Subject: New single-pole DC contactor for our motor controllers

We build DC motor controllers for cranes and mill drives, and we need a new DC magnetic contactor with one normally open pole. It switches motors, brakes and resistor steps. We expect to use 2,000 a year.

The pole carries 100 A for eight hours and must interrupt that current at up to 600 V DC. Current may flow either way, because drives are reversed and cables get swapped. The pole must stand 2,200 V AC to the steel frame for one minute. Our control supply is 120 V DC. The contactor has to close at 80 % of that with a hot coil, stand 110 % continuously, and draw no more than 45 W at 120 V. Air in the closed cabinet reaches 40 °C.

It hangs upright on panels that are already drilled: two M6 holes 42 mm apart, and a third midway between them, 255.5 mm lower. Keep it within 80 mm wide, as contactors stand at 90 mm centres, and within 180 mm from panel to door. One fitter holds it up while starting the bolts, so no more than 4.2 kg. The supply cable comes from above and up to two load cables from below, all with M5 ring lugs.

Contacts wear. A fitter must be able to change each one from the front, on the panel, undoing no more than two screws, and none just to reach them.

We aim for a works cost of 190 euros, with tooling spread over the first five years. Our works has sheet metal, machining, welding, plating, moulding and coil winding. Outside we can buy castings, forgings, pressings, extrusions, sintered parts, springs and standard hardware.

# The design

**Breaking 100 A in either direction**

The hard case is opening 100 A at 600 V. A DC arc has no current zero to help it, so it must be stretched and cooled. Permanent magnets could drive it outward, but reversed current would drive it inward, toward the coil and frame. I use a coil in series with the contact. When the current reverses, the field reverses too, and the arc still runs outward.

Next, one break or two. A bridge contact shares the voltage between two gaps, but each gap needs its own chute and field. One chute with its steel ears, bolt head and bolt end measures 48.5 mm across. Two side by side need 97 mm, against 80 allowed. So there is one break, with one contact on a hinged armature.

The blowout coil is 9 × 3 mm copper strip wound on edge, 5.75 turns. At 100 A that is 575 ampere-turns across 32 mm between the ears, 23 mT at most. The arc starts between the contact tips. One end climbs a copper runner over the blowout coil, the other jumps to a brass horn in the shield. The horn's current returns through its side screws and a spring clip at the shield's foot to the front terminal. The shield is two melamine halves, chosen for arc resistance, with 22 mm between their walls.

**Contacts that wear in one place and carry in another**

The movable contact sits by its heel in a vee and is pressed by a spring. The armature swings 9.5°. The contact face is 103 mm from the armature's pivot, so it travels 17 mm. After first touch the contact tilts back 8.5° about its heel, 58 mm away, which uses up 8.5 mm. The open gap is therefore 8.5 mm. During the tilt the two faces, both of 100 mm radius, roll about 3 mm, so the place that arcs isn't the place that carries. The tilt also lifts the contact 4.8 mm off its stop. That gap shrinks with wear, and a fitter can see it.

The spring gives 26 N at a lever of 20.5 mm, which makes about 9 N at the faces at first touch and 17 N closed. No pivot or spring carries the load current: a bought 29 mm² braid leads it to the front terminal, at 3.4 A/mm².

**Closing on a low supply with a hot coil**

With a given wire, the ampere-turns depend on voltage and mean turn length; adding turns mainly cuts the watts. So I fill the room. 8,500 turns of 0.25 mm wire draw 37 W at 120 V, and about 7,300 would reach the 45 W limit. Cold, that is 0.308 A × 8,500 = 2,620 ampere-turns. At 130 °C the resistance is 1.43 times higher, and 80 % voltage leaves about 1,460.

A longer coil would run cooler, but its length goes straight into the depth. The core is 68 mm long and the whole contactor 160 mm deep. Another 25 mm would make 185, through the door. For now I keep the short coil and choose materials for the heat: class H wire on a PPS-GF40 bobbin, in a bakelite case.

The core is 24 mm mild steel with a 30 mm pole face, which also retains the coil. The open air gap on its axis is 7 mm. A 0.1 mm brass shim behind the pole face, with a brass screw, breaks the iron path so the armature lets go.

For the hinge I weigh a pin against a knife edge. A pin needs bored lugs and gains play as it wears. A mild steel 75° edge in a 90° groove takes up its own wear, because the armature spring keeps it seated. That spring gives 37 N at 6.5 mm below the edge, or 240 Nmm to open, and the weight of the moving parts, which hangs forward of the edge, adds roughly 50 Nmm.

The open stop needs thought. If the steel tail landed on the steel pivot support, some of the coil's flux would cross there and hold the armature open. The tail lands instead on the spring retainer, made of stainless 304, which keeps it 3 mm from the support.

**A light frame that keeps live metal off itself**

The panel holes lead to a plate 270 mm high and 60 wide, and I make it 6 thick. A 10 mm shelf carries the armature and gives its M8 bolts their thread. Making the plate 10 mm as well would add about 0.5 kg to the 3.7 kg and use up the whole 4.2 kg limit. Two 2 mm angle rails welded under the shelf reach forward to the front terminal.

Three bakelite pieces separate the pole from the steel: the base insulator behind the fixed contact, the carrier on the armature, and the front block behind the terminal. The front terminal is a tee, so two M5 lugs sit side by side. The supply lug goes on the end of the blowout strip, which runs up the back.

**Making 10,000 in five years**

Every 10,000 euros of tooling adds one euro to each contactor. Press dies for a dozen small brackets would soon eat the cost aim, so the plate, shelf, rails, armature, ears and small brackets are laser cut, and bent where they need it. That asks for one thickness per piece and inside radii that suit it. Both ears are one part, and so are both washers inside them. The larger insulating parts have pockets, bosses and barriers that would take long to machine, so they earn moulds. They get draft, and nuts or through screws in place of moulded threads. The contact bracket and horn are investment cast brass with drilled holes. Core, pole face and shield pin are turned, and the contacts are milled as one profile across their width. Standard screws, nuts, lock washers, braid and magnet wire are bought.

**Putting it together**

Shelf and core go on the plate. The blowout group is built on the bench around the base insulator, then bolted on from behind. The spring washer, coil, shim and pole face follow from the front. The armature, knife edge, spring and contact go in as one unit on two long hexagon bolts. Then come the front block, terminal and braid. The shield hooks in raised, swings down and snaps over the terminal.

**Check against the brief**

- Width: met, 70 mm from the front block's side to the tie bolt's end. Depth: met, 160 mm to the catch wire. Mass: met, 3.7 kg. Panel holes and M5 lugs: met.
- 100 A for eight hours: to be tested. The strip runs at 3.7 A/mm², but at the supply lug's hole only 11 mm² is left, or 9 A/mm². The bolted lug bridges that neck, but the point stays open: if the joint overheats in the test, the strip needs a wider end brazed on.
- Interrupting 100 A at 600 V, both ways: to be tested.
- 2,200 V to the frame: to be tested. I estimate 8.6 mm as the least air distance.
- Closing at 80 %, hot: to be tested. I estimate that the pull alone suffices from 76 %, but only from 80 % after a long spell at 110 %, which leaves no margin. Before release the coil needs slightly thicker wire and more length, for which 20 mm of depth is free.
- 110 % in 40 °C air: to be tested. I estimate a mean winding temperature of 134 to 148 °C.
- Coil power: met, 37 W.
- Changing contacts: met. Each has one screw, and the movable one's spring is prised out. The shield needs none and swings up 63°. It must be held there or set aside on an ear; pushed further, it levers out of its notches.
- 190 euros: not costed. Laser-cut brackets, shared parts and bought hardware serve it, but the full sum, tooling included, is due before release.

Two things to watch on first samples. The lower base screw is only 7.5 mm from the insulator's bottom edge, because the coil below and the bracket screws above leave no more room, so I'll look for cracks. The upper one and the terminal bolt have 12.5 mm; any crack here calls for a glass-filled compound. And the armature's rebound at drop-out might bring the contacts to a second touch. The retainer would then need a damping pad, which isn't in the model yet.

design.py (build123d, millimetres) builds the pieces and their assembly, and ends with product, the parts list, where each made piece names the folder of its shop programs. Its other words: bodies: what moves as one, the first standing still; joins: how the copies of a body hold; joints: a tree, each at 0 in the pose drawn; holds_by: the pair that keeps a setting, or hand, or load; flexible: thin and springy; stops: copies that meet at the end of a range; followers: pushed along until they touch; springs: their two ends; cables: drawn only; order: each copy with the way it comes from, and how far; show: about six seconds of the product at work; stands: false if it is held, hung or bolted down; mounted: what a wall, door or bench holds; part_of: the larger machine; in_place: wound, tied or threaded where it sits; limbs: a latch, tab or flap that bends as part of its piece; yearly: how many are made in a year; spec: the ratings, loads, sizes and flows of such a product; turn: leaves its place by turning. Part 1 of 2:

FILE: design.py
"""DC magnetic contactor, 100 A, one normally open pole with magnetic blowout. It is drawn open."""

import math

from build123d import *


# Side views are (y, z), front views (x, z). The front is -y.
DRAFT, DEEP_DRAFT = 1, 0.6
CLEAR = {3: 3.4, 4: 4.5, 5: 5.5, 6: 6.6, 8: 8.5}
PITCH = {3: 0.5, 4: 0.7, 5: 0.8, 6: 1, 8: 1.25}
FLATS = {4: 7, 5: 8, 6: 10, 8: 13}
HEX_HEAD = {4: 2.8, 5: 3.5, 6: 4}
NUT = {4: 3.2, 5: 4.7, 6: 5.2}
LOCK = {4: 0.9, 5: 1.2, 6: 1.6, 8: 2}
LOCK_D = {4: 7.6, 5: 9.2, 6: 11.8, 8: 14.8}
SINK = 2.24  # countersink for ISO 10642, times the thread
BOLT_EDGE = 12.5  # from an M6 bolt's centre to the edge of a bakelite wall: two diameters and the draft
RIGHT, LEFT, BACK, FRONT, UP, DOWN = (1, 0, 0), (-1, 0, 0), (0, 1, 0), (0, -1, 0), (0, 0, 1), (0, 0, -1)
SIDES = (-1, 1)

# Frame: origin at the foot of the plate's front face
PLATE_W, PLATE_H, PLATE_T = 60, 270, 6
MOUNT_D, MOUNT_HOLES = 7.5, [(-21, 263), (21, 263), (0, 7.5)]  # M6 panel bolts
ACCESSORY_HOLES = [(s * x, z) for s in SIDES for x, z in ((24, 194), (24, 146), (24, 26), (18.5, 7))]  # M5
TAG_X, TAG_Z, TAG_W, TAG_H, TAG_T, TAG_PITCH, TAG_PIN = -22, 223.5, 12, 48, 0.5, 41, 3
SHELF_W, SHELF_L, SHELF_T, SHELF_Z = 57, 58, 10, 56
SHELF_SCREW_X, SHELF_TAP = 20, 11.5
STUD_X, STUD_Y, STUD_D, BOLT_Y, BOLT_L = 12.5, -31, 6, -42, 31  # studs: spring pins ISO 8752, in drilled holes
RAIL_X, RAIL_T, RAIL_H, RAIL_L, RAIL_FLANGE, FLANGE_L, RAIL_NOSE = 28, 2, 22, 143, 9, 116, 17.5
TIE_Y, TIE_Z = -135, 43  # bolt across rails and block
BLOCK_W, BLOCK_Z, BLOCK_TOP, BLOCK_FRONT, BLOCK_REAR = 66, 30, 54.5, -147.5, -117
BLOCK_GAP, BLOCK_SEAT, BLOCK_SEAT_W, BLOCK_SEAT_Z, BLOCK_WALL, TIE_BOSS, TIE_CROWN = 38, -137, 34, 19.5, 4, 13, 13.8
TERMINAL_Y, TERMINAL_T, TERMINAL_W, TERMINAL_Z, TERMINAL_TOP = -145.5, 2.5, 22, 10, 83
TEE_W, TEE_H, LUG_X, LUG_Z, LUG_D = 66, 13.5, 22.5, 16.5, 5.5  # M5 cable lugs
TERMINAL_BOLT_Z, BRAID_BOLT_Z = 26.5, 74
WING_X, WING_Z, WING_END = 14, 57, -125.5
WING_SLOPE = [(-143, 74.5), (-133.5, 68.5)]  # tall in front, where jaws and catch come down on the bends
CATCH_Z, CATCH_W, CATCH_H = 63, 7.5, 6  # window for the catch wire
BRAID_W, BRAID_T, FERRULE, STRAND_D = 16, 3, 14, 2.5
LOOP_Z, LOOP_R = 55, 11.5  # 78 of braid between the ferrules hangs clear of the front block and the spring retainer

# Magnet: along z, from the plate's face
MAGNET_Z, COIL_L, COIL_R = 104, 68, 31
CORE_D, POLE_D, POLE_T = 24, 30, 5.9  # large enough to close at 80 % of the voltage with the coil hot
CORE_TAP, SHIM_T, POLE_SUNK = 12, 0.1, 0.3  # a brass shim behind the pole face keeps the armature from sticking
WAVE_H, CHEEK_T, COIL_WALL, BOBBIN_R, CHEEK_R, LEAD_SLOT = 1.2, 2, 2, CORE_D / 2 + 2, 28.5, 1.5
GATE_W, GATE_T, GATE_FLAT, GATE_STUB = 3, 1.2, 0.5, 0.15  # the bobbin is gated on a flat of its rear cheek
WINDING_R = 27.6  # 8500 turns at 10.5 a mm2 reach R 27.3, and 0.3 of glass tape lies over them
KEY_R, KEY_D, KEY_L = 22, 5, 4  # boss that keeps the terminals upward
PAD_ANGLE, PAD_W, PAD_L, PAD_R, PAD_Z = 34, 12, 28, 33, 42
POST_W, POST_T, POST_SCREW_R = 9, 2.5, 38
TANG_R, TANG_L = 29, 12  # the terminal's foot, moulded in under the pad

# Armature: origin on the knife edge, closed; it is set in tilted by its stroke
PIVOT, STROKE = (-76, 62), 9.5
ARM_T, ARM_R, ARM_W, ARM_TOP = 5, 6.5, 56, 55
GROOVE, KNIFE_ANGLE = 2, 75  # a 90 degree seat, deeper than the armature's rebound at drop-out
ARM_FRONT = GROOVE - ARM_T
LEG_W, LEG_Z, LEG_L, WAIST_W = 10, 0.5, 16.5, 29
TAIL_Z, TAIL_W, TAIL_Y, TAIL_NECK, WINDOW_W, WINDOW_Z, WINDOW_END = -28, 8, -29, 17.5, 12, -15.5, 12
ARM_HOLE_D, ARM_HOLES = 4, [(s * 23, z) for s in SIDES for z in (51, 42.5, 11)]
SUPPORT_T, SUPPORT_W, SUPPORT_REAR, NOSE_Y, NOSE_W, NOSE_ANGLE = 4, 37, -26, -51, 23, 33
RETAINER_T, RETAINER_R, RETAINER_W, RETAINER_HEAD_W, RETAINER_SLOPE = 3, 4, 10, 16, 24
RETAINER_SCREWS, RETAINER_KNEE, RETAINER_NECK_W = (-44, -52), -57, 7  # the neck lies between the hexagon bolts
SPRING_D, PILOT_D, PILOT_HOLE = 10, 4, 4.1
RETURN_Z, RETURN_L, RETURN_FREE, RETURN_WIRE, RETURN_COILS = -6.5, 13, 19, 1.2, 5  # 37 N open, 44 N closed
CARRIER_W, CARRIER_BACK, CARRIER_Z, CARRIER_LIP, CARRIER_TOP, LIP_L = 32, -6, 11, 61, 77.5, 12.5
WALL_X, WALL_T, WALL_FRONT, WALL_Z = 13, 4.5, -20.5, 3.5
BOSS_X, BOSS_Z, BOSS_R, BOSS_FRONT, BOSS_SEAT = 18.5, 24, 7, -17, -10

# Contact holder: origin on the slanted face of the carrier's head
HEAD_AT, HEAD_TILT, HEAD_W, HEAD_L = (-19, 62.5), 25, 18, 19.5
HOLDER_T, HOLDER_W, HOLDER_H, HOLDER_SCREW_X, CLAMP_T, CLAMP_H, CLAMP_GAP = 1.5, 43, 12, 16.5, 2, 9, 0.3
HEEL, HEEL_R, HEEL_FLANKS, INSIDE_R = (0.8, -20.5), 1.5, (156, 220), 4.5
CRADLE_W, CRADLE_LIP, CRADLE_TILT = 15, 6, 15  # the vee's upper flank is a ledge over the heel
CONTACT_W, CONTACT_T, BLADE_Y, FOOT_Y, FOOT_Z, FOOT_SCREW_Z, FOOT_TAP = 16, 6.5, -25, -23.5, 35, 42, 7
FACE_AT, FACE_TILT, FACE_R = (-22.5, 100.5), 12, 100  # both faces roll 3 mm, from where they arc down to this line
FACE_END_R, NECK_Z, TIP_Z, TIP_SLOPE, WIPE = 6, 87, 112.5, 30, 8.5  # wear gap 4.8 when closed
SEAT_Y, SEAT_D, SEAT_DEPTH, PRESS_L, PRESS_FREE, PRESS_WIRE, PRESS_COILS = -9, 10.5, 1.5, 26, 30, 1.3, 6.5  # contact force 9 N at first touch, 17 N closed

# Blowout and shield: origin on the axis of the blowout coil
BLOWOUT_AT = (-78, 188)
EAR_X, EAR_T, EAR_FRONT, EAR_REAR, EAR_TOP, EAR_SCREW = 16, 3, -40, 38, 16, (33, 1)
EAR_R, EAR_Z, EAR_TOE, EAR_WAIST = 19, -38, -26, (5, -17)
DISC_T, DISC_R, IRON_D, TUBE_D, TUBE_WALL, SPACER_D = 1, 20.5, 15, 17.6, 1.2, 9
STRAP_W, STRAP_T, TURN_R, LEAD_Z = 9, 3, 13.5, -33
TURNS, TURN_PITCH = 5.75, 4.3  # winding upsets the strip's inner edge to 3.7, which leaves 0.6 between turns
STRAP_Y, STRAP_TOP, STRAP_HOLE_Z, STRAP_HOLE_D = 55.5, 68, 60.5, 5.3  # M5 cable lug
BASE_W, BASE_Y, BASE_Z, BASE_TOP, BASE_R = 31, -BLOWOUT_AT[0], -50, 55, 7
BASE_FRONT, BASE_BOSS, BASE_SEAT, BASE_NOSE, BASE_LEDGE = 50.5, 45, 31, 27.5, 11
BASE_BOLTS, BASE_FLOORS = (BASE_TOP - BOLT_EDGE, -42.5), (68, 54)  # heights of the bolts, and the floors under their nuts
TRAP_FLATS, TRAP_DEPTH = FLATS[6] + 0.2, 5  # keeps the upper nut from turning
BRACKET_W, BRACKET_T, BRACKET_Z, BRACKET_SCREWS, BRACKET_FLOOR, BRACKET_DECK, BRACKET_TAP = 20, 9.5, -34.5, (-12, -25), 41, -20.5, 10
FIXED_Z, FIXED_TOP, FIXED_REAR, FIXED_SCREW_Y = -35, -28.5, 6, -6
RUNNER_R, RUNNER_T, RUNNER_W, RUNNER_ANGLE, RUNNER_TAIL, RUNNER_SINK, RUNNER_SCREW_Y = 23, 3, 19, 205, 14, 8, 28
CLIP_BOLT, CLIP_T, CLIP_W, CLIP_TOE = (46, 5), 1.5, 12, 15
PIN, PIN_D, NOTCH_ANGLE, SWING = (32.5, 34), 8, 135, 63
HANGER_T, HANGER_W, HANGER_Z, HANGER_SCREW_Z, HANGER_FLOOR, HANGER_WING_Z = 2, 8, 14, 22.5, 56, (17.5, 37)
LEAF_T, LEAF_W, LEAF_R, LEAF_SLOPE, LEAF_TOUCH, LEAF_LEAD = 0.5, 13, 2, 10, 80, 110
SHIELD_X, SHIELD_T, RIM_H, RIM_T, RIB_T = 11, 4, 5, 4.5, 3
SHIELD_FRONT, SHIELD_REAR, SHIELD_TOP, SHIELD_Z, SHIELD_R, RIM_Z = -74, 46.5, 54, -118, 44, -98.5
SHIELD_LEG_Y, SHIELD_TAIL_Z, SHIELD_KNEE, ARCH_R = -44, 17.5, -44, 24
SHIELD_TOE = (14, 8.5)  # cut away over the terminal's wings
RIB_Y, RIB_TOP, RIB_R, RIB_START, RUN_OUT, SCREW_BOSS_R = -51, 34.5, 38.5, 6, 30, 5
ROOF_Y, ROOF_Z, ROOF_KNEE, FLOOR_Z, FLOOR_T = -29, 40, (-6, 27.5), -63.5, 4
ROOF_CORE = [(-25, 49.5, 1.5), (-25, 42.5, 1.5), (-5, 32, 3), (11, 33.5, 1), (-3, 44, 2), (-15, 42, 2), (-16, 49.5, 1.5)]
SHIELD_SCREWS, HORN_SCREW, HORN_SUNK = [(19, 30), (-9, 48.5), (-61, -45)], (-62, -27.5), 1
PIP, PIP_W, PIP_H, PIP_RISE, SCOOP_R, SCOOP_Z, PRY_W, PRY_H = (-60.5, -108), 2, 7, 0.8, 13, -92.5, 5, 3
FOOT_T, FOOT_R, FOOT_TOP, FOOT_BOTTOM, SLIT_H = 1, 2, -21, -132, 1.5
JAW_Y, JAW_RAMPS, JAW_FLARE = -52.5, (6, 25), 6
WIRE_D, WIRE_R, WIRE_Z, WIRE_PLAY, WIRE_SLOT_Y = 1.5, 3, -126, 0.6, -59.2
HUMP_Y, HUMP_DEPTH, HUMP_RAMPS, HUMP_TAIL = -55, 1.2, (55, 30), 9


def at(x, y, z, axis=UP, spin=0):
    """A place whose z points along the axis."""
    return Plane((x, y, z), z_dir=axis).location * Rot(Z=spin)


def turned(point, angle, origin=(0, 0)):
    """A side-view point of a frame that stands at origin, tilted by angle."""
    return tuple(Vector(point).rotate(Axis.Z, angle) + Vector(origin))[:2]


def polar(length, angle, origin=(0, 0)):
    return turned((length, 0), angle, origin)


def head(y, z):
    return turned((y, z), HEAD_TILT, HEAD_AT)


def hump(crest, r, ramps, side, tail):
    """Corners (x, y) of a tail that ramps in to a crest of radius r, and out again to a run at x = side."""
    front, rear = ramps
    corner = polar(r / cos((front + rear) / 2), 180 + (front - rear) / 2, (crest[0] + r, crest[1]))
    return [polar(tail, 90 - rear, corner), corner, polar((side - corner[0]) / sin(front), front - 90, corner)]


def sin(angle):
    return math.sin(math.radians(angle))


def cos(angle):
    return math.cos(math.radians(angle))


def tan(angle):
    return math.tan(math.radians(angle))


# Sizes that follow from those above
SUPPORT_Z, GROOVE_L = SHELF_Z - SUPPORT_T, NOSE_W + 0.4
HEEL_AT = head(*HEEL)
FACE_CLOSED = Vector(turned(Vector(FACE_AT) - HEEL_AT, WIPE, HEEL_AT)) + PIVOT - BLOWOUT_AT
CROWN_AT, FIXED_AT = polar(-FACE_R, FACE_TILT, FACE_AT), polar(FACE_R, FACE_TILT + WIPE, FACE_CLOSED)
LEAD_X = -(BRACKET_W + STRAP_T) / 2
STRAP_X = LEAD_X + TURNS * TURN_PITCH
DISC_X, RECESS_X, WALL_OUT = EAR_X - DISC_T, STRAP_X - STRAP_T / 2, SHIELD_X + SHIELD_T
TUBE_L = 2 * DISC_X - 0.5
HANGER_Y = BASE_BOSS - LEAF_T
BRACKET_END = SEAT_Y + SEAT_DEPTH - PRESS_L
FOOT_FRONT = TERMINAL_Y - TERMINAL_T - HEX_HEAD[5] - BLOWOUT_AT[0]
CATCH_Y = BLOWOUT_AT[0] + HUMP_Y - math.sqrt(HUMP_DEPTH * (2 * WIRE_R + WIRE_D - HUMP_DEPTH))
HORN = [(SHIELD_FRONT, -29, 1), (SHIELD_FRONT, -34, 1), (-60, -33.5, 6), (-45.5, -16, 1.5), (-45.5, -12, 1.5)]

MAGNET = Plane.XZ.location * Pos(0, MAGNET_Z)
ARM = Location((0, *PIVOT), (STROKE, 0, 0))
HEAD = ARM * Location((0, *HEAD_AT), (HEAD_TILT, 0, 0))
BLOWOUT = Pos(0, *BLOWOUT_AT)
POSTS = [Rot(Z=s * PAD_ANGLE) * Pos(Z=PAD_Z - POST_T / 2) for s in SIDES]
RUNNER_SEAT = at(0, *turned((RUNNER_R + RUNNER_T, RUNNER_SINK), RUNNER_ANGLE), (0, *polar(1, RUNNER_ANGLE)))


class Outline(BaseSketchObject):
    """A face through corners (u, v) or (u, v, radius)."""

    def __init__(self, *corners, mode=Mode.ADD):
        face = Face(Wire.make_polygon([c[:2] for c in corners]))
        for u, v, *radius in corners:
            if radius:
                face = face.fillet_2d(radius[0], face.vertices().sort_by_distance((u, v, 0))[:1])
        super().__init__(face, mode=mode)


class Strip(Outline):
    """The section of a bent strip: t thick to the left of a line through corners, with inside radius r or the corner's own."""

    def __init__(self, t, r, *corners, mode=Mode.ADD):
        points = [Vector(c[:2]) for c in corners]
        lefts = [(b - a).normalized().rotate(Axis.Z, 90) for a, b in zip(points, points[1:])]
        near, far = [], []
        for corner, p, a, b in zip(corners, points, lefts[:1] + lefts, lefts + lefts[-1:]):
            q, turn, inner = p + (a + b) * t / (1 + a.dot(b)), a.cross(b).Z, (*corner, r)[2]
            near.append((p.X, p.Y, inner + t * (turn > 0)) if a != b else (p.X, p.Y))
            far.append((q.X, q.Y, inner + t * (turn < 0)) if a != b else (q.X, q.Y))
        super().__init__(*near, *far[::-1], mode=mode)


def span(u0, u1, v0, v1, r=0, mode=Mode.ADD):
    Outline(*[(u, v, r) if r else (u, v) for u, v in ((u0, v0), (u1, v0), (u1, v1), (u0, v1))], mode=mode)


def mirrored(*corners):
    """The right half of a symmetric outline, completed."""
    return [*corners, *[(-c[0], *c[1:]) for c in corners[::-1]]]


def drafted(builder, amount, mode=Mode.ADD, angle=DRAFT):
    """Extrudes the last sketch with mould draft."""
    plane = builder.pending_face_planes[0] if amount > 0 else -builder.pending_face_planes[0]
    for prism in extrude(amount=amount, mode=Mode.PRIVATE).solids():
        add(prism.draft([f for f in prism.faces() if abs(f.normal_at().dot(plane.z_dir)) < 0.01], plane, angle), mode=mode)


def holes(places, d, depth=None):
    with Locations(*places):
        Hole(d / 2, depth)


def cored(places, d, depth):
    """Moulded holes, which widen from each place along its z."""
    with Locations(*places):
        Cone(d / 2, d / 2 + depth * tan(DEEP_DRAFT), depth, align=(Align.CENTER, Align.CENTER, Align.MIN), mode=Mode.SUBTRACT)


def blind_taps(places, d, depth):
    holes(places, d, depth)
    holes(places, d - PITCH[d], depth + 2 * PITCH[d])


def countersinks(places, d, depth):
    with Locations(*places):
        Hole(CLEAR[d] / 2, depth)
        Cone(0, SINK * d / 2, SINK * d / 2, align=(Align.CENTER, Align.CENTER, Align.MAX), mode=Mode.SUBTRACT)


def ring(outer, bore, length):
    with BuildPart() as part:
        with BuildSketch():
            Circle(outer / 2)
            Circle(bore / 2, mode=Mode.SUBTRACT)
        extrude(amount=length)
    return part.part


def spindle(d, length, edge=0.5):
    Cylinder(d / 2, length, align=(Align.CENTER, Align.CENTER, Align.MIN))
    chamfer(edges().filter_by(GeomType.CIRCLE), edge)


# ---------------------------------------------------------------- frame
BASE_BOLT_AT = [at(0, PLATE_T, BLOWOUT_AT[1] + z, BACK) for z in BASE_BOLTS]
CORE_SCREW_AT = at(0, PLATE_T, MAGNET_Z, BACK)
SHELF_SCREW_AT = [at(s * SHELF_SCREW_X, PLATE_T, SHELF_Z + SHELF_T / 2, BACK) for s in SIDES]
TAG_PIN_AT = [at(TAG_X, -TAG_T, TAG_Z + s * TAG_PITCH / 2, FRONT) for s in SIDES]


def make_mounting_plate():
    with BuildPart() as part:
        with BuildSketch(Plane.XZ):
            span(-PLATE_W / 2, PLATE_W / 2, 0, PLATE_H, 1)
            with Locations(*MOUNT_HOLES):
                Circle(MOUNT_D / 2, mode=Mode.SUBTRACT)
            with Locations(*ACCESSORY_HOLES):
                Circle(5 / 2, mode=Mode.SUBTRACT)
            with Locations((0, MAGNET_Z - KEY_R)):
                Circle(CLEAR[6] / 2, mode=Mode.SUBTRACT)
        extrude(amount=-PLATE_T)
        countersinks([*BASE_BOLT_AT, CORE_SCREW_AT], 6, PLATE_T)
        countersinks(SHELF_SCREW_AT, 5, PLATE_T)
        holes(TAG_PIN_AT, TAG_PIN)
    return part.part


def make_rating_plate():
    with BuildPart() as part:
        with BuildSketch():
            RectangleRounded(TAG_W, TAG_H, 1)
            with GridLocations(0, TAG_PITCH, 1, 2):
                Circle(CLEAR[TAG_PIN] / 2, mode=Mode.SUBTRACT)
        extrude(amount=TAG_T)
    return part.part


def make_shelf():
    with BuildPart() as part:
        with BuildSketch():
            span(-SHELF_W / 2, SHELF_W / 2, -SHELF_L, 0, 1)
        extrude(amount=SHELF_T)
        holes([(s * STUD_X, STUD_Y) for s in SIDES], STUD_D)
        holes([(s * STUD_X, BOLT_Y) for s in SIDES], 8)
        blind_taps([at(s * SHELF_SCREW_X, 0, SHELF_T / 2, BACK) for s in SIDES], 5, SHELF_TAP)
    return part.part


def make_right_rail():
    """An angle, its flange under the shelf; origin at the shelf's underside."""
    with BuildPart() as part:
        with BuildSketch(Plane.XZ):
            Strip(RAIL_T, RAIL_T, (RAIL_X, -RAIL_H), (RAIL_X, 0), (RAIL_X - RAIL_FLANGE, 0))
        extrude(amount=RAIL_L)
        with BuildSketch(Plane.YZ):
            Outline((-RAIL_L, RAIL_NOSE - RAIL_H), (-FLANGE_L, RAIL_NOSE - RAIL_H, 0.5), (-FLANGE_L, 0), (-RAIL_L, 0))
        extrude(amount=RAIL_X, mode=Mode.SUBTRACT)
        holes([at(RAIL_X, TIE_Y, TIE_Z - SHELF_Z, RIGHT)], CLEAR[6])
    return part.part


def make_left_rail():
    return mirror(make_right_rail(), Plane.YZ)


def make_front_block():
    face, rear, rail_z = Plane.XZ.offset(-TERMINAL_Y), Plane.XZ.offset(-BLOCK_REAR), SHELF_Z - RAIL_H
    with BuildPart() as part:
        with BuildSketch(face):
            span(-BLOCK_W / 2, BLOCK_W / 2, BLOCK_Z, BLOCK_TOP, 1)
        drafted(part, TERMINAL_Y - BLOCK_REAR, angle=DEEP_DRAFT)
        for s in SIDES:  # channels for the rails
            with BuildSketch(Plane.YZ.offset(s * (RAIL_X - RAIL_T))):
                span(-RAIL_L - 0.5, 0, rail_z - 0.4, rail_z + RAIL_NOSE + 0.4)
            drafted(part, s * BLOCK_W / 2, Mode.SUBTRACT, -DRAFT)
        for z0, z1, floor in ((TIE_Z + TIE_BOSS / 2, PLATE_H, TERMINAL_Y + BLOCK_WALL), (0, TIE_Z - TIE_BOSS / 2, BLOCK_SEAT), (0, PLATE_H, TIE_Y + TIE_BOSS / 2)):
            with BuildSketch(rear):  # room for the braid and the terminal's nut
                span(-BLOCK_GAP / 2, BLOCK_GAP / 2, z0, z1, 2)
            drafted(part, BLOCK_REAR - floor, Mode.SUBTRACT)
        with BuildPart(mode=Mode.SUBTRACT) as relief:  # the tie bolt's boss is round under the braid
            with BuildSketch(rear):
                span(-BLOCK_GAP / 2, BLOCK_GAP / 2, TIE_Z, PLATE_H, 2)
            drafted(relief, BLOCK_REAR - TIE_Y)
            holes([at(0, TIE_Y, TIE_Z, RIGHT)], TIE_CROWN)
        with BuildSketch(face):  # seat of the terminal; its tongue backs the bolt and leaves room for the lugs' nuts
            Outline(*mirrored((BOLT_EDGE, TERMINAL_BOLT_Z - BOLT_EDGE, 4), (BOLT_EDGE, BLOCK_SEAT_Z, 1), (BLOCK_SEAT_W / 2, BLOCK_SEAT_Z, 2), (BLOCK_SEAT_W / 2, BLOCK_Z + 3, 2)))
        drafted(part, TERMINAL_Y - BLOCK_SEAT)
        with BuildSketch(face):  # cheeks that keep the terminal upright
            span(-BLOCK_W / 2, BLOCK_W / 2, BLOCK_Z, BLOCK_TOP, 1)
            span(-BLOCK_SEAT_W / 2, BLOCK_SEAT_W / 2, TERMINAL_Z + TEE_H + 0.5, BLOCK_Z)
            span(-TERMINAL_W / 2 - 0.3, TERMINAL_W / 2 + 0.3, 0, PLATE_H, mode=Mode.SUBTRACT)
        drafted(part, TERMINAL_Y - BLOCK_FRONT)
        cored([at(0, TERMINAL_Y, TERMINAL_BOLT_Z, BACK), at(0, TIE_Y, TIE_Z, RIGHT), at(0, TIE_Y, TIE_Z, LEFT)], CLEAR[6], RAIL_X)
    return part.part

def make_front_terminal():
    neck, top, r = TERMINAL_W / 2, TERMINAL_Z + TEE_H, 2
    root, (tall, low) = WING_X - TERMINAL_T - r - 1.3, WING_SLOPE
    with BuildPart() as part:
        with BuildSketch(Plane.XZ.offset(-TERMINAL_Y)):
            Outline(*mirrored((TEE_W / 2, TERMINAL_Z, 1), (TEE_W / 2, top, 1), (neck, top, 1.5), (neck, WING_Z - TERMINAL_T), (root, WING_Z - TERMINAL_T, 1), (root, TERMINAL_TOP, 2)))
        extrude(amount=TERMINAL_T)
        with BuildSketch(Plane.XY.offset(WING_Z)):  # wings for the shield's jaws and catch
            Strip(TERMINAL_T, r, *mirrored((-WING_X, WING_END), (-WING_X, TERMINAL_Y - TERMINAL_T)))
        extrude(amount=tall[1] - WING_Z)
        with BuildSketch(Plane.YZ):
            Outline(tall, low, (WING_END, low[1]), (WING_END, tall[1]))
            span(CATCH_Y, CATCH_Y + CATCH_W, CATCH_Z - CATCH_H / 2, CATCH_Z + CATCH_H / 2, 1.5)
        extrude(amount=WING_X, both=True, mode=Mode.SUBTRACT)
        holes([at(s * LUG_X, TERMINAL_Y, LUG_Z, BACK) for s in SIDES], LUG_D)
        holes([at(0, TERMINAL_Y, TERMINAL_BOLT_Z, BACK)], CLEAR[6])
        holes([at(0, TERMINAL_Y, BRAID_BOLT_Z, BACK)], CLEAR[5])
    return part.part


BRAID_SEAT = ARM * at(0, FOOT_Y - BRAID_T, FOOT_SCREW_Z, FRONT)
FERRULES = [Pos(0, TERMINAL_Y + BRAID_T / 2, BRAID_BOLT_Z), ARM * Pos(0, FOOT_Y - BRAID_T / 2, FOOT_SCREW_Z)]


def make_braid_ferrule():
    with BuildPart() as part:
        with BuildSketch():
            RectangleRounded(BRAID_W, BRAID_T, 1)
        extrude(amount=FERRULE / 2, both=True)
        holes([at(0, 0, 0, FRONT)], CLEAR[5])
    return part.part


def braid_strands(steps=24):
    """Six bundles of tinned copper wire, plaited flat, hang in a loop between the ferrules."""
    start, end, knee = [(ferrule * Pos(Z=-FERRULE / 2 - z)).position for ferrule, z in zip(FERRULES + FERRULES[1:], (0, 0, 6))]
    path = FilletPolyline(start, (0, start.Y, LOOP_Z), (0, knee.Y, LOOP_Z), knee, end, radius=LOOP_R).wire()
    for pair in (-1, 0, 1):
        for lay in SIDES:
            through = []
            for k in range(steps + 1):
                point, way = path @ (k / steps), path % (k / steps)
                point += Vector(BRAID_W / 3 * pair + lay * 1.3 * cos(90 * k)) + way.cross(Vector(RIGHT)) * lay * (-1) ** pair * 0.8 * sin(90 * k)
                through.append(["contact" if k > steps - 2 else "armature" if k > steps / 2 else "frame", point, way])
            yield {"d": STRAND_D, "finish": "tin", "through": through}


# ---------------------------------------------------------------- magnet
def make_magnet_core():
    with BuildPart() as part:
        spindle(CORE_D, COIL_L)
        blind_taps([at(0, 0, 0, DOWN), at(0, 0, COIL_L)], 6, CORE_TAP)
    return part.part


def make_pole_face():
    with BuildPart() as part:
        spindle(POLE_D, POLE_T)
        countersinks([at(0, 0, POLE_T - POLE_SUNK)], 6, POLE_T)
        with Locations(at(0, 0, POLE_T - POLE_SUNK)):
            Cone(SINK * 6 / 2, SINK * 6 / 2 + POLE_SUNK, POLE_SUNK, align=(Align.CENTER, Align.CENTER, Align.MIN), mode=Mode.SUBTRACT)
    return part.part


def make_pole_shim():
    return ring(POLE_D - 1, CLEAR[6], SHIM_T)


BOBBIN_END, GATE_AT = COIL_L - COIL_WALL, Pos(0, CHEEK_R - GATE_FLAT, WAVE_H + CHEEK_T / 2.5)


def make_bobbin():
    middle, lean = (WAVE_H + BOBBIN_END) / 2, COIL_R * tan(DEEP_DRAFT)
    rear, front, bore = WAVE_H + CHEEK_T, BOBBIN_END - CHEEK_T, CORE_D / 2 + 0.15
    with BuildPart() as part:
        with BuildSketch(Plane.XZ):
            Outline((bore, middle), (bore + 0.3, WAVE_H), (CHEEK_R, WAVE_H), (CHEEK_R, BOBBIN_END), (bore + 0.3, BOBBIN_END))
        revolve()
        with BuildPart(mode=Mode.SUBTRACT):  # room for the winding, drafted to both sides
            with BuildSketch(Plane.XZ):
                Outline((0, rear), (COIL_R, rear - lean), (COIL_R, front + lean), (0, front), (-COIL_R, front + lean), (-COIL_R, rear - lean))
            extrude(amount=COIL_R, both=True)
            Hole(BOBBIN_R)
        fillet([e for e in part.edges().filter_by(GeomType.ELLIPSE) if e.length < 4 * BOBBIN_R], 0.5)
        split(bisect_by=Plane.XZ.offset(GATE_FLAT - CHEEK_R))
        with BuildSketch(Plane.XY.offset(BOBBIN_END)):  # the winding's start leaves by this slot, clear of the layers
            Outline((BOBBIN_R + 0.6, -LEAD_SLOT / 2), (COIL_R, -LEAD_SLOT), (COIL_R, LEAD_SLOT), (BOBBIN_R + 0.6, LEAD_SLOT / 2))
        extrude(amount=-2 * CHEEK_T, mode=Mode.SUBTRACT)
        with BuildSketch(Plane.XY.offset(WAVE_H)), Locations((0, -KEY_R)):
            Circle(KEY_D / 2)
        drafted(part, -KEY_L)
        cored([at(0, -KEY_R, WAVE_H, DOWN)], KEY_D - 3, KEY_L)
    return part.part


WINDING_ROOM = Pos(Z=WAVE_H + CHEEK_T - 0.5) * ring(2 * WINDING_R, 2 * BOBBIN_R - 1, BOBBIN_END - WAVE_H - 2 * CHEEK_T + 1)


def make_winding():
    return WINDING_ROOM - make_bobbin()


def make_coil_terminal():
    with BuildPart() as part:
        with BuildSketch(Plane.YZ):
            Strip(POST_T, 0.8 * POST_T, (POST_SCREW_R + POST_W / 2, POST_T), (TANG_R + POST_T, POST_T), (TANG_R + POST_T, TANG_L))
        extrude(amount=POST_W / 2, both=True)
        fillet(part.edges().filter_by(Axis.Z).group_by(Axis.Y)[-1], 1)
        holes([(0, POST_SCREW_R)], 4)
    return part.part


def coil_inserts():
    return [make_bobbin(), GATE_AT * Box(GATE_W, 2 * GATE_STUB, GATE_T), WINDING_ROOM, *[post * make_coil_terminal() for post in POSTS]]


def make_coil_case():
    """Moulded over bobbin, winding and terminals."""
    rear, front = COIL_R - (PAD_Z - WAVE_H) * tan(DEEP_DRAFT), COIL_R - (COIL_L - PAD_Z) * tan(DEEP_DRAFT)
    inserts = coil_inserts()
    with BuildPart() as part:
        for way in SIDES:  # terminal pads
            with BuildSketch(Plane.XY.offset(PAD_Z)), Locations(*[Rot(Z=s * PAD_ANGLE) for s in SIDES]):
                span(-PAD_W / 2, PAD_W / 2, COIL_R - 2, PAD_R)
            drafted(part, way * PAD_L / 2, angle=DEEP_DRAFT)
        with BuildSketch(Plane.XZ):
            Outline((CORE_D / 2 + 1, WAVE_H), (rear, WAVE_H), (COIL_R, PAD_Z), (front, COIL_L, 1), (CORE_D / 2 + 1, COIL_L))
        revolve()
        for insert in inserts:
            add(insert, mode=Mode.SUBTRACT)
    return part.part


# ---------------------------------------------------------------- armature
TAIL_TIP = turned((TAIL_Y - PIVOT[0], SUPPORT_Z - RETAINER_T - PIVOT[1]), -STROKE)
TAIL_ANGLE = math.degrees(math.atan2(TAIL_TIP[1] - TAIL_Z, TAIL_TIP[0] - GROOVE))
CARRIER_SCREW_AT = [at(s * BOSS_X, BOSS_SEAT, BOSS_Z, FRONT) for s in SIDES]
RETURN_SEAT = at(0, ARM_FRONT, RETURN_Z, FRONT)


def make_armature():
    """Two short legs carry the flux to the shelf; the tail is the open stop."""
    slot, leg, shoulder = WAIST_W / 2, ARM_W / 2 - LEG_W, LEG_Z + ARM_R + 3
    with BuildPart() as part:
        with BuildSketch(Plane.YZ):
            Strip(ARM_T, ARM_R, TAIL_TIP, (GROOVE, TAIL_Z), (GROOVE, shoulder))
        extrude(amount=slot, both=True)
        with BuildSketch(Plane.YZ.offset(leg), Plane.YZ.offset(-ARM_W / 2)):
            Strip(ARM_T, ARM_R, (LEG_L, LEG_Z), (GROOVE, LEG_Z), (GROOVE, shoulder))
        extrude(amount=LEG_W)
        with BuildSketch(Plane.XZ.offset(-GROOVE)):
            span(-ARM_W / 2, ARM_W / 2, shoulder - 2, ARM_TOP)
            fillet(vertices().group_by(Axis.Y)[-1], 1.5)
            with Locations(*[(s * (slot + leg) / 2, shoulder - 2) for s in SIDES]):
                Circle((leg - slot) / 2, mode=Mode.SUBTRACT)
        extrude(amount=ARM_T)
        with BuildSketch(Location((0, GROOVE, TAIL_Z), (TAIL_ANGLE, 0, 0))):
            for s in SIDES:  # the tail passes between the hexagon bolts
                Outline((s * TAIL_W / 2, TAIL_NECK, 2), (s * ARM_W, TAIL_NECK), (s * ARM_W, ARM_W), (s * TAIL_W / 2, ARM_W))
            Outline(*mirrored((WINDOW_W / 2, -2 * ARM_T), (WINDOW_W / 2, WINDOW_END, 2)))
        extrude(amount=ARM_T + 2, both=True, mode=Mode.SUBTRACT)
        with BuildSketch(Plane.XZ):  # window: the spring retainer under its top edge keeps the armature from dropping off the knife edge
            Outline(*mirrored((WINDOW_W / 2, TAIL_Z), (WINDOW_W / 2, WINDOW_Z, 1)))
        extrude(amount=ARM_T, both=True, mode=Mode.SUBTRACT)
        with BuildSketch(Plane.YZ):  # seat of the knife edge
            Outline((0, 0), (GROOVE, GROOVE), (GROOVE, -GROOVE))
        extrude(amount=GROOVE_L / 2, both=True, mode=Mode.SUBTRACT)
        with Locations(*[at(s * GROOVE_L / 2, GROOVE / 2, 0, BACK) for s in SIDES]):
            Cone(0, GROOVE, GROOVE, mode=Mode.SUBTRACT)
        holes([at(x, 0, z, FRONT) for x, z in ARM_HOLES], ARM_HOLE_D, ARM_T)
        holes(CARRIER_SCREW_AT, 4)
        holes([RETURN_SEAT], PILOT_HOLE, ARM_T)
    return part.part


NOSE_KNEE = (PIVOT[0] + (PIVOT[1] - SUPPORT_Z) / tan(NOSE_ANGLE), SUPPORT_Z)
RETAINER_SCREW_AT = [at(0, y, SHELF_Z) for y in RETAINER_SCREWS]


def make_pivot_support(bevelled=True):
    """Its turned-up nose is the knife edge; two open slots find the studs."""
    with BuildPart() as part:
        with BuildSketch(Plane.YZ):
            Strip(SUPPORT_T, SUPPORT_T, PIVOT, NOSE_KNEE, (SUPPORT_REAR, SUPPORT_Z))
        extrude(amount=SUPPORT_W / 2, both=True)
        with BuildSketch():
            Outline(*mirrored((SUPPORT_W / 2, SUPPORT_REAR, 1), (SUPPORT_W / 2, NOSE_Y, 3), (NOSE_W / 2, NOSE_Y, 2), (NOSE_W / 2, PIVOT[0] - 1)))
            with Locations(*[(s * STUD_X, SUPPORT_REAR) for s in SIDES]):
                SlotCenterToCenter(2 * (SUPPORT_REAR - STUD_Y), STUD_D + 0.3, rotation=90, mode=Mode.SUBTRACT)
        extrude(amount=PLATE_H, mode=Mode.INTERSECT)
        holes([(s * STUD_X, BOLT_Y) for s in SIDES], CLEAR[8], PLATE_H)
        countersinks(RETAINER_SCREW_AT, 3, SUPPORT_T)
        if bevelled:
            split(bisect_by=Plane((0, *PIVOT), z_dir=(0, *polar(1, KNIFE_ANGLE - NOSE_ANGLE - 90))))
    return part.part


BOLT_SHANK, BOLT_PLAIN = LOCK[8] + SUPPORT_T + SHELF_T, 3  # the plain neck centres the lock washer


def make_hexagon_bolt():
    with BuildPart() as part:
        hexagon(8, BOLT_L)
        with BuildSketch(Plane.XZ):
            Outline((0, 0), (4, 0), (4, 1 - BOLT_SHANK), (3, -BOLT_SHANK), (0, -BOLT_SHANK))
        revolve()
    return part.part


def make_spring_retainer():
    """Non-magnetic: its end stops the armature's tail clear of the frame's iron, to which the tail would cling"""
    seat, knee = ARM_FRONT - RETURN_L, (RETAINER_KNEE, SUPPORT_Z)
    top = turned((seat, 0), STROKE, PIVOT)
    reach = ((knee[0] - top[0]) * cos(STROKE) + (knee[1] - top[1]) * sin(STROKE)) / cos(RETAINER_SLOPE - STROKE)
    with BuildPart() as part:
        with BuildSketch(Plane.YZ):
            Strip(RETAINER_T, RETAINER_R, (SUPPORT_REAR, SUPPORT_Z), knee, polar(-reach, RETAINER_SLOPE, knee), top)
        extrude(amount=RETAINER_W / 2, both=True)
        with BuildSketch():
            for s in SIDES:
                span(s * RETAINER_NECK_W / 2, s * RETAINER_W, RETAINER_SCREWS[1] + 2, 0, 1)
        extrude(amount=SHELF_Z, mode=Mode.SUBTRACT)
        with BuildSketch(ARM * Plane.XZ.offset(-seat).location):
            span(-RETAINER_HEAD_W / 2, RETAINER_HEAD_W / 2, RETURN_Z - SPRING_D / 2 - 1, 0, 2)
        extrude(amount=RETAINER_T)
        holes([ARM * RETURN_SEAT * Pos(Z=RETURN_L)], PILOT_HOLE, RETAINER_T)
        holes(RETAINER_SCREW_AT, 3, SUPPORT_T + RETAINER_T)
    return part.part


def make_armature_spring():
    return ring(SPRING_D, SPRING_D - 2 * RETURN_WIRE, RETURN_L)


CARRIER_CHIN = [(CARRIER_BACK, CARRIER_Z), (WALL_FRONT + 2.5, WALL_Z)]


def make_contact_carrier():
    parting, nose = Plane.XZ.offset(-CARRIER_BACK), head(0, (HEAD_AT[0] - BLADE_Y) / sin(HEAD_TILT))
    notch, lip = CLAMP_H / 2 + 0.2, MAGNET_Z - PIVOT[1] + POLE_D / 2 + 1
    with BuildPart() as part:
        for way in SIDES:  # head
            with BuildSketch(parting):
                span(-HEAD_W / 2, HEAD_W / 2, ARM_TOP, CARRIER_TOP)
            drafted(part, way * 20)
        with BuildSketch(Plane.YZ):
            Outline(head(0, -9), nose, (BLADE_Y, CARRIER_TOP), head(HEAD_L + CLAMP_T, 8), head(HEAD_L + CLAMP_T, notch), head(HEAD_L, notch), head(HEAD_L, -13), (CARRIER_BACK + 2, lip + 1), (CARRIER_BACK + 2, ARM_TOP - 5))
        extrude(amount=HEAD_W, both=True, mode=Mode.INTERSECT)
        chamfer([part.edges().sort_by_distance((s * HEAD_W / 2, *head(HEAD_L, 0)))[0] for s in SIDES], 0.6)  # clears the clamp's bends
        with BuildPart() as walls:
            with BuildSketch(parting):
                for s in SIDES:
                    span(s * (WALL_X - WALL_T), s * WALL_X, 0, CARRIER_LIP)
            drafted(walls, CARRIER_BACK - WALL_FRONT)
            with BuildSketch(Plane.YZ):
                Outline(*CARRIER_CHIN, (WALL_FRONT, WALL_Z + 0.1), head(-6, -HOLDER_H / 2 - 0.2), head(HEAD_L, -HOLDER_H / 2 - 0.2), (0, CARRIER_Z))
            extrude(amount=WALL_X, both=True, mode=Mode.INTERSECT)
        with BuildSketch(parting):  # back, and the lip over the armature's top
            span(-CARRIER_W / 2, CARRIER_W / 2, CARRIER_Z, CARRIER_LIP)
            with Locations((0, BOSS_Z)):
                SlotCenterToCenter(2 * BOSS_X, 2 * BOSS_R)
        drafted(part, CARRIER_BACK - ARM_FRONT)
        with BuildSketch(parting):
            span(-CARRIER_W / 2, CARRIER_W / 2, lip, CARRIER_LIP)
        drafted(part, -LIP_L)
        for grow, inner, plane, amount, mode in ((0, WALL_X - 1, parting, CARRIER_BACK - BOSS_FRONT, Mode.ADD), (-2.2, WALL_X, Plane.XZ.offset(-BOSS_FRONT), BOSS_FRONT - BOSS_SEAT, Mode.SUBTRACT)):
            with BuildSketch(plane):  # screw bosses and their wells
                with Locations((0, BOSS_Z)):
                    SlotCenterToCenter(2 * BOSS_X, 2 * (BOSS_R + grow))
                span(-inner, inner, 0, ARM_TOP, mode=Mode.SUBTRACT)
            drafted(part, amount, mode)
        with BuildSketch(Plane.XZ.offset(-BLADE_Y)):  # the head is cored
            span(-5, 5, CARRIER_LIP + 1, CARRIER_TOP - 6, 2)
        drafted(part, BLADE_Y - CARRIER_BACK + 1, Mode.SUBTRACT)
        cored([at(s * BOSS_X, CARRIER_BACK, BOSS_Z, way) for s in SIDES for way in (FRONT, BACK)], CLEAR[4], 5)
    return part.part


HOLDER_SCREW_AT = [at(s * HOLDER_SCREW_X, -2 * HOLDER_T, 0, FRONT) for s in SIDES]
PRESS_SEAT = at(0, SEAT_Y + SEAT_DEPTH, 0, FRONT)


def make_clamp():
    side = HEAD_W / 2 + 0.3
    with BuildPart() as part:
        with BuildSketch():
            Strip(CLAMP_T, CLAMP_T / 2, *mirrored((-HOLDER_W / 2, CLAMP_GAP), (-side, CLAMP_GAP), (-side, HEAD_L)))
        extrude(amount=CLAMP_H / 2, both=True)
        holes(HOLDER_SCREW_AT, 4)
    return part.part


def make_pivot_plate():
    """The movable contact rocks in the vee of its leg."""
    apex = polar(HEEL_R / sin(45), CRADLE_TILT, HEEL)
    with BuildPart() as part:
        with BuildSketch(Plane.YZ):
            Strip(HOLDER_T, HEEL_R, (-HOLDER_T, 0), (-HOLDER_T, apex[1] + (apex[0] + HOLDER_T) * tan(45 - CRADLE_TILT)), apex, polar(CRADLE_LIP, 225 + CRADLE_TILT, apex))
        extrude(amount=CRADLE_W / 2, both=True)
        with BuildSketch(Plane.XZ):
            RectangleRounded(HOLDER_W, HOLDER_H, 1.5)
        extrude(amount=HOLDER_T)
        holes(HOLDER_SCREW_AT, CLEAR[4])
    return part.part


def make_spring_bracket():
    side = CONTACT_W / 2 + 0.3 + HOLDER_T
    with BuildPart() as part:
        with BuildSketch():
            Strip(HOLDER_T, HOLDER_T, *mirrored((-HOLDER_W / 2, -2 * HOLDER_T), (-side, -2 * HOLDER_T), (-side, BRACKET_END - HOLDER_T)))
        extrude(amount=HOLDER_H / 2, both=True)
        with BuildSketch(Plane.YZ.offset(side - HOLDER_T), Plane.YZ.offset(-side)):  # cheeks that guide the contact
            Outline((-21, HOLDER_H / 2), (-6, HOLDER_H / 2), (-6, 12, 1.5), (-16, 12, 3))
        extrude(amount=HOLDER_T)
        holes(HOLDER_SCREW_AT, CLEAR[4])
        holes([PRESS_SEAT], PILOT_HOLE)
    return part.part


def crown(centre):
    """Curves the face of a contact, and rounds both its ends."""
    with Locations(centre):
        Circle(FACE_R, mode=Mode.INTERSECT)
    fillet(edges().filter_by(lambda e: e.geom_type == GeomType.CIRCLE and e.radius > FACE_R - 1).vertices(), FACE_END_R)


def make_movable_contact():
    front, back, heel_r = BLADE_Y - CONTACT_T, SEAT_Y + CONTACT_T, HEEL_R - 0.03
    slope = lambda y, depth: head(depth, (HEAD_AT[0] + depth * cos(HEAD_TILT) - y) / sin(HEAD_TILT))
    upper, lower = [HEAD_TILT + flank for flank in HEEL_FLANKS]
    tip = polar(heel_r / sin((lower - upper) / 2), (upper + lower) / 2 - 180, HEEL_AT)
    throat = (Vector(head(back, 0)) - tip).dot(Vector(polar(1, HEAD_TILT)))
    with BuildPart() as part:
        with BuildSketch(Plane.YZ):
            Outline((front, NECK_Z), (BLADE_Y, NECK_Z), polar(20, 90 - TIP_SLOPE, (BLADE_Y, NECK_Z)), polar(20, -TIP_SLOPE, (front, TIP_Z)), (front, TIP_Z, 1.5))
            crown(CROWN_AT)
            Outline((front, NECK_Z), (*slope(front, SEAT_Y), 8), (*slope(FOOT_Y, SEAT_Y), INSIDE_R), (FOOT_Y, FOOT_Z, 1), (*polar((FOOT_Z - tip[1]) / sin(lower), lower, tip), 2),
                    (*tip, heel_r), (*polar(throat / cos(upper - HEAD_TILT), upper, tip), INSIDE_R), (*slope(BLADE_Y, back), INSIDE_R), (BLADE_Y, NECK_Z))
            fillet(vertices().sort_by_distance((BLADE_Y, NECK_Z, 0))[0], INSIDE_R)
        extrude(amount=CONTACT_W / 2, both=True)
        holes([Location((0, *HEAD_AT), (HEAD_TILT, 0, 0)) * PRESS_SEAT * Pos(Z=SEAT_DEPTH)], SEAT_D, SEAT_DEPTH)
        blind_taps([at(0, FOOT_Y, FOOT_SCREW_Z, FRONT)], 5, FOOT_TAP)
    return part.part


def make_contact_spring():
    return ring(SPRING_D, SPRING_D - 2 * PRESS_WIRE, PRESS_L)


# ---------------------------------------------------------------- blowout
def front_view(y):
    return Plane.XZ.offset(-y)


def base_side(y):
    return BASE_W / 2 - (BASE_Y - y) * tan(DEEP_DRAFT)

# Live screw heads lie deep in the back
BACK_POCKETS = [(HANGER_FLOOR, (-8, 8, BRACKET_SCREWS[1] - 7, HANGER_SCREW_Z + 6.5)), (BRACKET_FLOOR, (-7.5, 7.5, BRACKET_SCREWS[1] - 6.5, CLIP_BOLT[1] - 7))]


def make_base_insulator(drilled=True):
    rise, chin = (BASE_FRONT - BASE_NOSE) * tan(DRAFT), BRACKET_Z - 2
    with BuildPart() as part:
        with BuildSketch(front_view(BASE_Y)):
            Outline(*mirrored((BASE_W / 2, BASE_Z, 1), (BASE_W / 2, BASE_TOP, BASE_R)))
        drafted(part, BASE_Y - BASE_NOSE, angle=DEEP_DRAFT)
        with BuildSketch(Plane.YZ):
            Outline((BASE_Y, BASE_Z), (BASE_FRONT - 1.5, BASE_Z), (BASE_SEAT, chin), (BASE_SEAT, -5), (BASE_NOSE, -4), (BASE_NOSE, BASE_LEDGE - rise, 3),
                    (BASE_FRONT, BASE_LEDGE, 1), (BASE_FRONT, BASE_TOP), (BASE_Y, BASE_TOP))
        extrude(amount=BASE_W, both=True, mode=Mode.INTERSECT)
        with BuildSketch(front_view(BASE_FRONT + 1)):  # boss for the shield's hanger
            span(-8, 8, BASE_LEDGE - 2, HANGER_SCREW_Z + 6, 2)
        drafted(part, BASE_FRONT + 1 - BASE_BOSS)
        floor = STRAP_Y + STRAP_W / 2 + 0.5
        pockets = [(BASE_NOSE, floor, (RECESS_X - (STRAP_Y - BASE_NOSE) * tan(DEEP_DRAFT), BASE_W, -TURN_R - STRAP_W / 2 - 1.5, PLATE_H)),  # the strap lies here
                   (BASE_FRONT, BASE_FLOORS[0] - TRAP_DEPTH, (-8.5, 8.5, BASE_BOLTS[0] - 8.5, BASE_TOP - 2)),
                   (BASE_NOSE, BASE_FLOORS[1], (-12, 12, -PLATE_H, BRACKET_Z - 0.5)),
                   (BASE_NOSE, RUNNER_SCREW_Y + 5, (-3.7, 3.7, BASE_LEDGE - 4, BASE_TOP)),  # keeps the runner's nut from turning
                   *[(BASE_Y, *pocket) for pocket in BACK_POCKETS]]
        for mouth, floor, box in pockets:
            with BuildSketch(front_view(mouth)):
                span(*box, 1.5)
            drafted(part, mouth - floor, Mode.SUBTRACT, DEEP_DRAFT)
        with BuildSketch(at(0, BASE_FLOORS[0], BASE_BOLTS[0], FRONT)):
            RegularPolygon(TRAP_FLATS / 2, 6, major_radius=False)
        drafted(part, TRAP_DEPTH, Mode.SUBTRACT, -DEEP_DRAFT)
        cored([at(0, BASE_Y, z, FRONT) for z in BASE_BOLTS], CLEAR[6], 25)
        cored([at(0, BRACKET_FLOOR, z, FRONT) for z in BRACKET_SCREWS], CLEAR[5], 12)
        cored([at(0, HANGER_FLOOR, HANGER_SCREW_Z, FRONT)], CLEAR[4], 12)
        if drilled:
            holes([at(0, *CLIP_BOLT, RIGHT)], CLEAR[5])
            holes([at(0, *EAR_SCREW, RIGHT)], CLEAR[4])
    return part.part


def runner_tail(r, along):
    return turned((r, along), RUNNER_ANGLE)


def runner_foot(r):
    """Where the slope under the runner's tail meets the contact's seat."""
    return runner_tail(r, (FIXED_TOP - r * sin(RUNNER_ANGLE)) / cos(RUNNER_ANGLE))


def make_contact_bracket(drilled=True):
    front, top, deck, nose = BASE_SEAT - BRACKET_T, BRACKET_SCREWS[0] + 5, BRACKET_DECK, RUNNER_R - 4
    with BuildPart() as part:
        with BuildSketch(Plane.YZ):
            Outline((BASE_SEAT, BRACKET_Z, 1), (BASE_SEAT, top, 1), (front, top, 2), (front, deck, 3), (*runner_tail(nose, (deck - nose * sin(RUNNER_ANGLE)) / cos(RUNNER_ANGLE)), 3),
                    (*runner_tail(nose, 1.5), 1), (*runner_tail(RUNNER_R, 1.5), 1), (*runner_foot(RUNNER_R), 1), (FIXED_REAR + 0.5, FIXED_TOP), (FIXED_REAR + 0.5, BRACKET_Z, 1))
        extrude(amount=BRACKET_W / 2, both=True)
        if drilled:
            holes([at(0, BASE_SEAT, BRACKET_SCREWS[0], BACK)], 5, BRACKET_T)
            blind_taps([at(0, BASE_SEAT, BRACKET_SCREWS[1], BACK)], 5, BRACKET_TAP)
            holes([at(0, FIXED_SCREW_Y, FIXED_TOP, DOWN)], 6)
            holes([RUNNER_SEAT], 3, RUNNER_T + 6)
    return part.part


def make_blowout_coil():
    """Copper strip wound on edge: terminal strap, turns, and the lead to the bracket."""
    with BuildPart() as part:
        with BuildSketch(Plane.YZ.offset(RECESS_X)):
            Strip(STRAP_W, TURN_R - STRAP_W / 2, (0, -TURN_R - STRAP_W / 2), (STRAP_Y + STRAP_W / 2, -TURN_R - STRAP_W / 2), (STRAP_Y + STRAP_W / 2, STRAP_TOP))
            with Locations((STRAP_Y, STRAP_HOLE_Z)):
                Circle(STRAP_HOLE_D / 2, mode=Mode.SUBTRACT)
        extrude(amount=STRAP_T)
        with BuildSketch(Plane.XZ), Locations((STRAP_X, -TURN_R)):
            Rectangle(STRAP_T, STRAP_W)
        sweep(path=Plane((STRAP_X, 0, 0), x_dir=DOWN, z_dir=LEFT) * Edge.make_helix(TURN_PITCH, TURNS * TURN_PITCH, TURN_R), is_frenet=True)
        with BuildSketch(), Locations((LEAD_X, TURN_R)):
            Rectangle(STRAP_T, STRAP_W)
        extrude(amount=LEAD_Z)
    return part.part


def make_stationary_contact():
    slope = RUNNER_R + RUNNER_T + 0.5
    tip = runner_tail(slope, 0)
    with BuildPart() as part:
        with BuildSketch(Plane.YZ):
            Outline((EAR_FRONT, FIXED_Z), (FIXED_REAR, FIXED_Z), (FIXED_REAR, FIXED_TOP), (*runner_foot(slope), INSIDE_R), (*tip, 1.5), polar(-20, TIP_SLOPE, tip))
            crown(FIXED_AT)
        extrude(amount=CONTACT_W / 2, both=True)
        holes([at(0, FIXED_SCREW_Y, FIXED_Z, DOWN)], CLEAR[6])
    return part.part


RUNNER_LIFT = math.degrees(math.asin((HANGER_Z + 2 * RUNNER_T) / (RUNNER_R + 2 * RUNNER_T)))


def make_arc_runner():
    """It arches over the blowout coil, from the stationary contact to the shield's hanger."""
    with BuildPart() as part:
        with BuildSketch(Plane.YZ):
            with BuildLine():
                tail = Line(runner_tail(RUNNER_R, RUNNER_TAIL), runner_tail(RUNNER_R, 0))
                arch = CenterArc((0, 0), RUNNER_R, RUNNER_ANGLE, RUNNER_LIFT - RUNNER_ANGLE)
                turn = JernArc(arch @ 1, arch % 1, 2 * RUNNER_T, 90 - RUNNER_LIFT)
                Line(turn @ 1, (RUNNER_SCREW_Y + 5, HANGER_Z))
                offset(amount=RUNNER_T, side=Side.LEFT)
            make_face()
        extrude(amount=RUNNER_W / 2, both=True)
        countersinks([RUNNER_SEAT], 3, RUNNER_T)
        holes([(0, RUNNER_SCREW_Y)], CLEAR[4])
    return part.part


def make_blowout_core():
    with BuildPart() as part:
        spindle(IRON_D, 2 * EAR_X)
        Hole(CLEAR[5] / 2)
    return part.part


def make_core_tube():
    return ring(TUBE_D, TUBE_D - 2 * TUBE_WALL, TUBE_L)


SPACER_X = RECESS_X - (STRAP_Y - EAR_SCREW[0] - SPACER_D / 2) * tan(DEEP_DRAFT)


def make_spacer():
    return ring(SPACER_D, CLEAR[4], DISC_X - SPACER_X)


def make_blowout_washer():
    with BuildPart() as part:
        with BuildSketch(Plane.YZ):
            Circle(DISC_R)
            Outline((0, -DISC_R), (EAR_REAR, -DISC_R + 2, 2), (EAR_REAR, BASE_LEDGE, 2), (0, BASE_LEDGE))
            Circle(IRON_D / 2 + 0.2, mode=Mode.SUBTRACT)
            with Locations(EAR_SCREW):
                Circle(CLEAR[4] / 2, mode=Mode.SUBTRACT)
        extrude(amount=DISC_T)
    return part.part


def make_blowout_ear():
    with BuildPart() as part:
        with BuildSketch(Plane.YZ):
            Outline((EAR_REAR, EAR_TOP, 1), (EAR_FRONT, EAR_TOP, EAR_R), (EAR_FRONT, EAR_Z, 1), (EAR_TOE, EAR_Z, 8), (*EAR_WAIST, 3), (EAR_REAR, -EAR_TOP, 1))
            Circle(CLEAR[5] / 2, mode=Mode.SUBTRACT)
            with Locations(EAR_SCREW):
                Circle(CLEAR[4] / 2, mode=Mode.SUBTRACT)
        extrude(amount=EAR_T)
    return part.part


def make_strap_clip():
    """A toe clamp on the terminal strap."""
    seat, toe = RECESS_X + STRAP_T, EAR_REAR + 0.5
    with BuildPart() as part:
        with BuildSketch(Plane.XY.offset(CLIP_BOLT[1])):
            Strip(CLIP_T, 0.8 * CLIP_T, (seat, STRAP_Y + STRAP_W / 2), (seat, toe + CLIP_T), (RECESS_X - (STRAP_Y - toe - CLIP_T) * tan(DEEP_DRAFT), toe + CLIP_T))
        extrude(amount=CLIP_W / 2, both=True)
        with BuildSketch(Plane.YZ.offset(seat)):
            Outline(*[(STRAP_Y + y, z, *r) for y, z, *r in mirrored((STRAP_W / 2, CLIP_BOLT[1]), (STRAP_W / 2, CLIP_BOLT[1] + CLIP_TOE, 1))])
        extrude(amount=CLIP_T)
        holes([at(0, *CLIP_BOLT, RIGHT)], CLEAR[5])
    return part.part
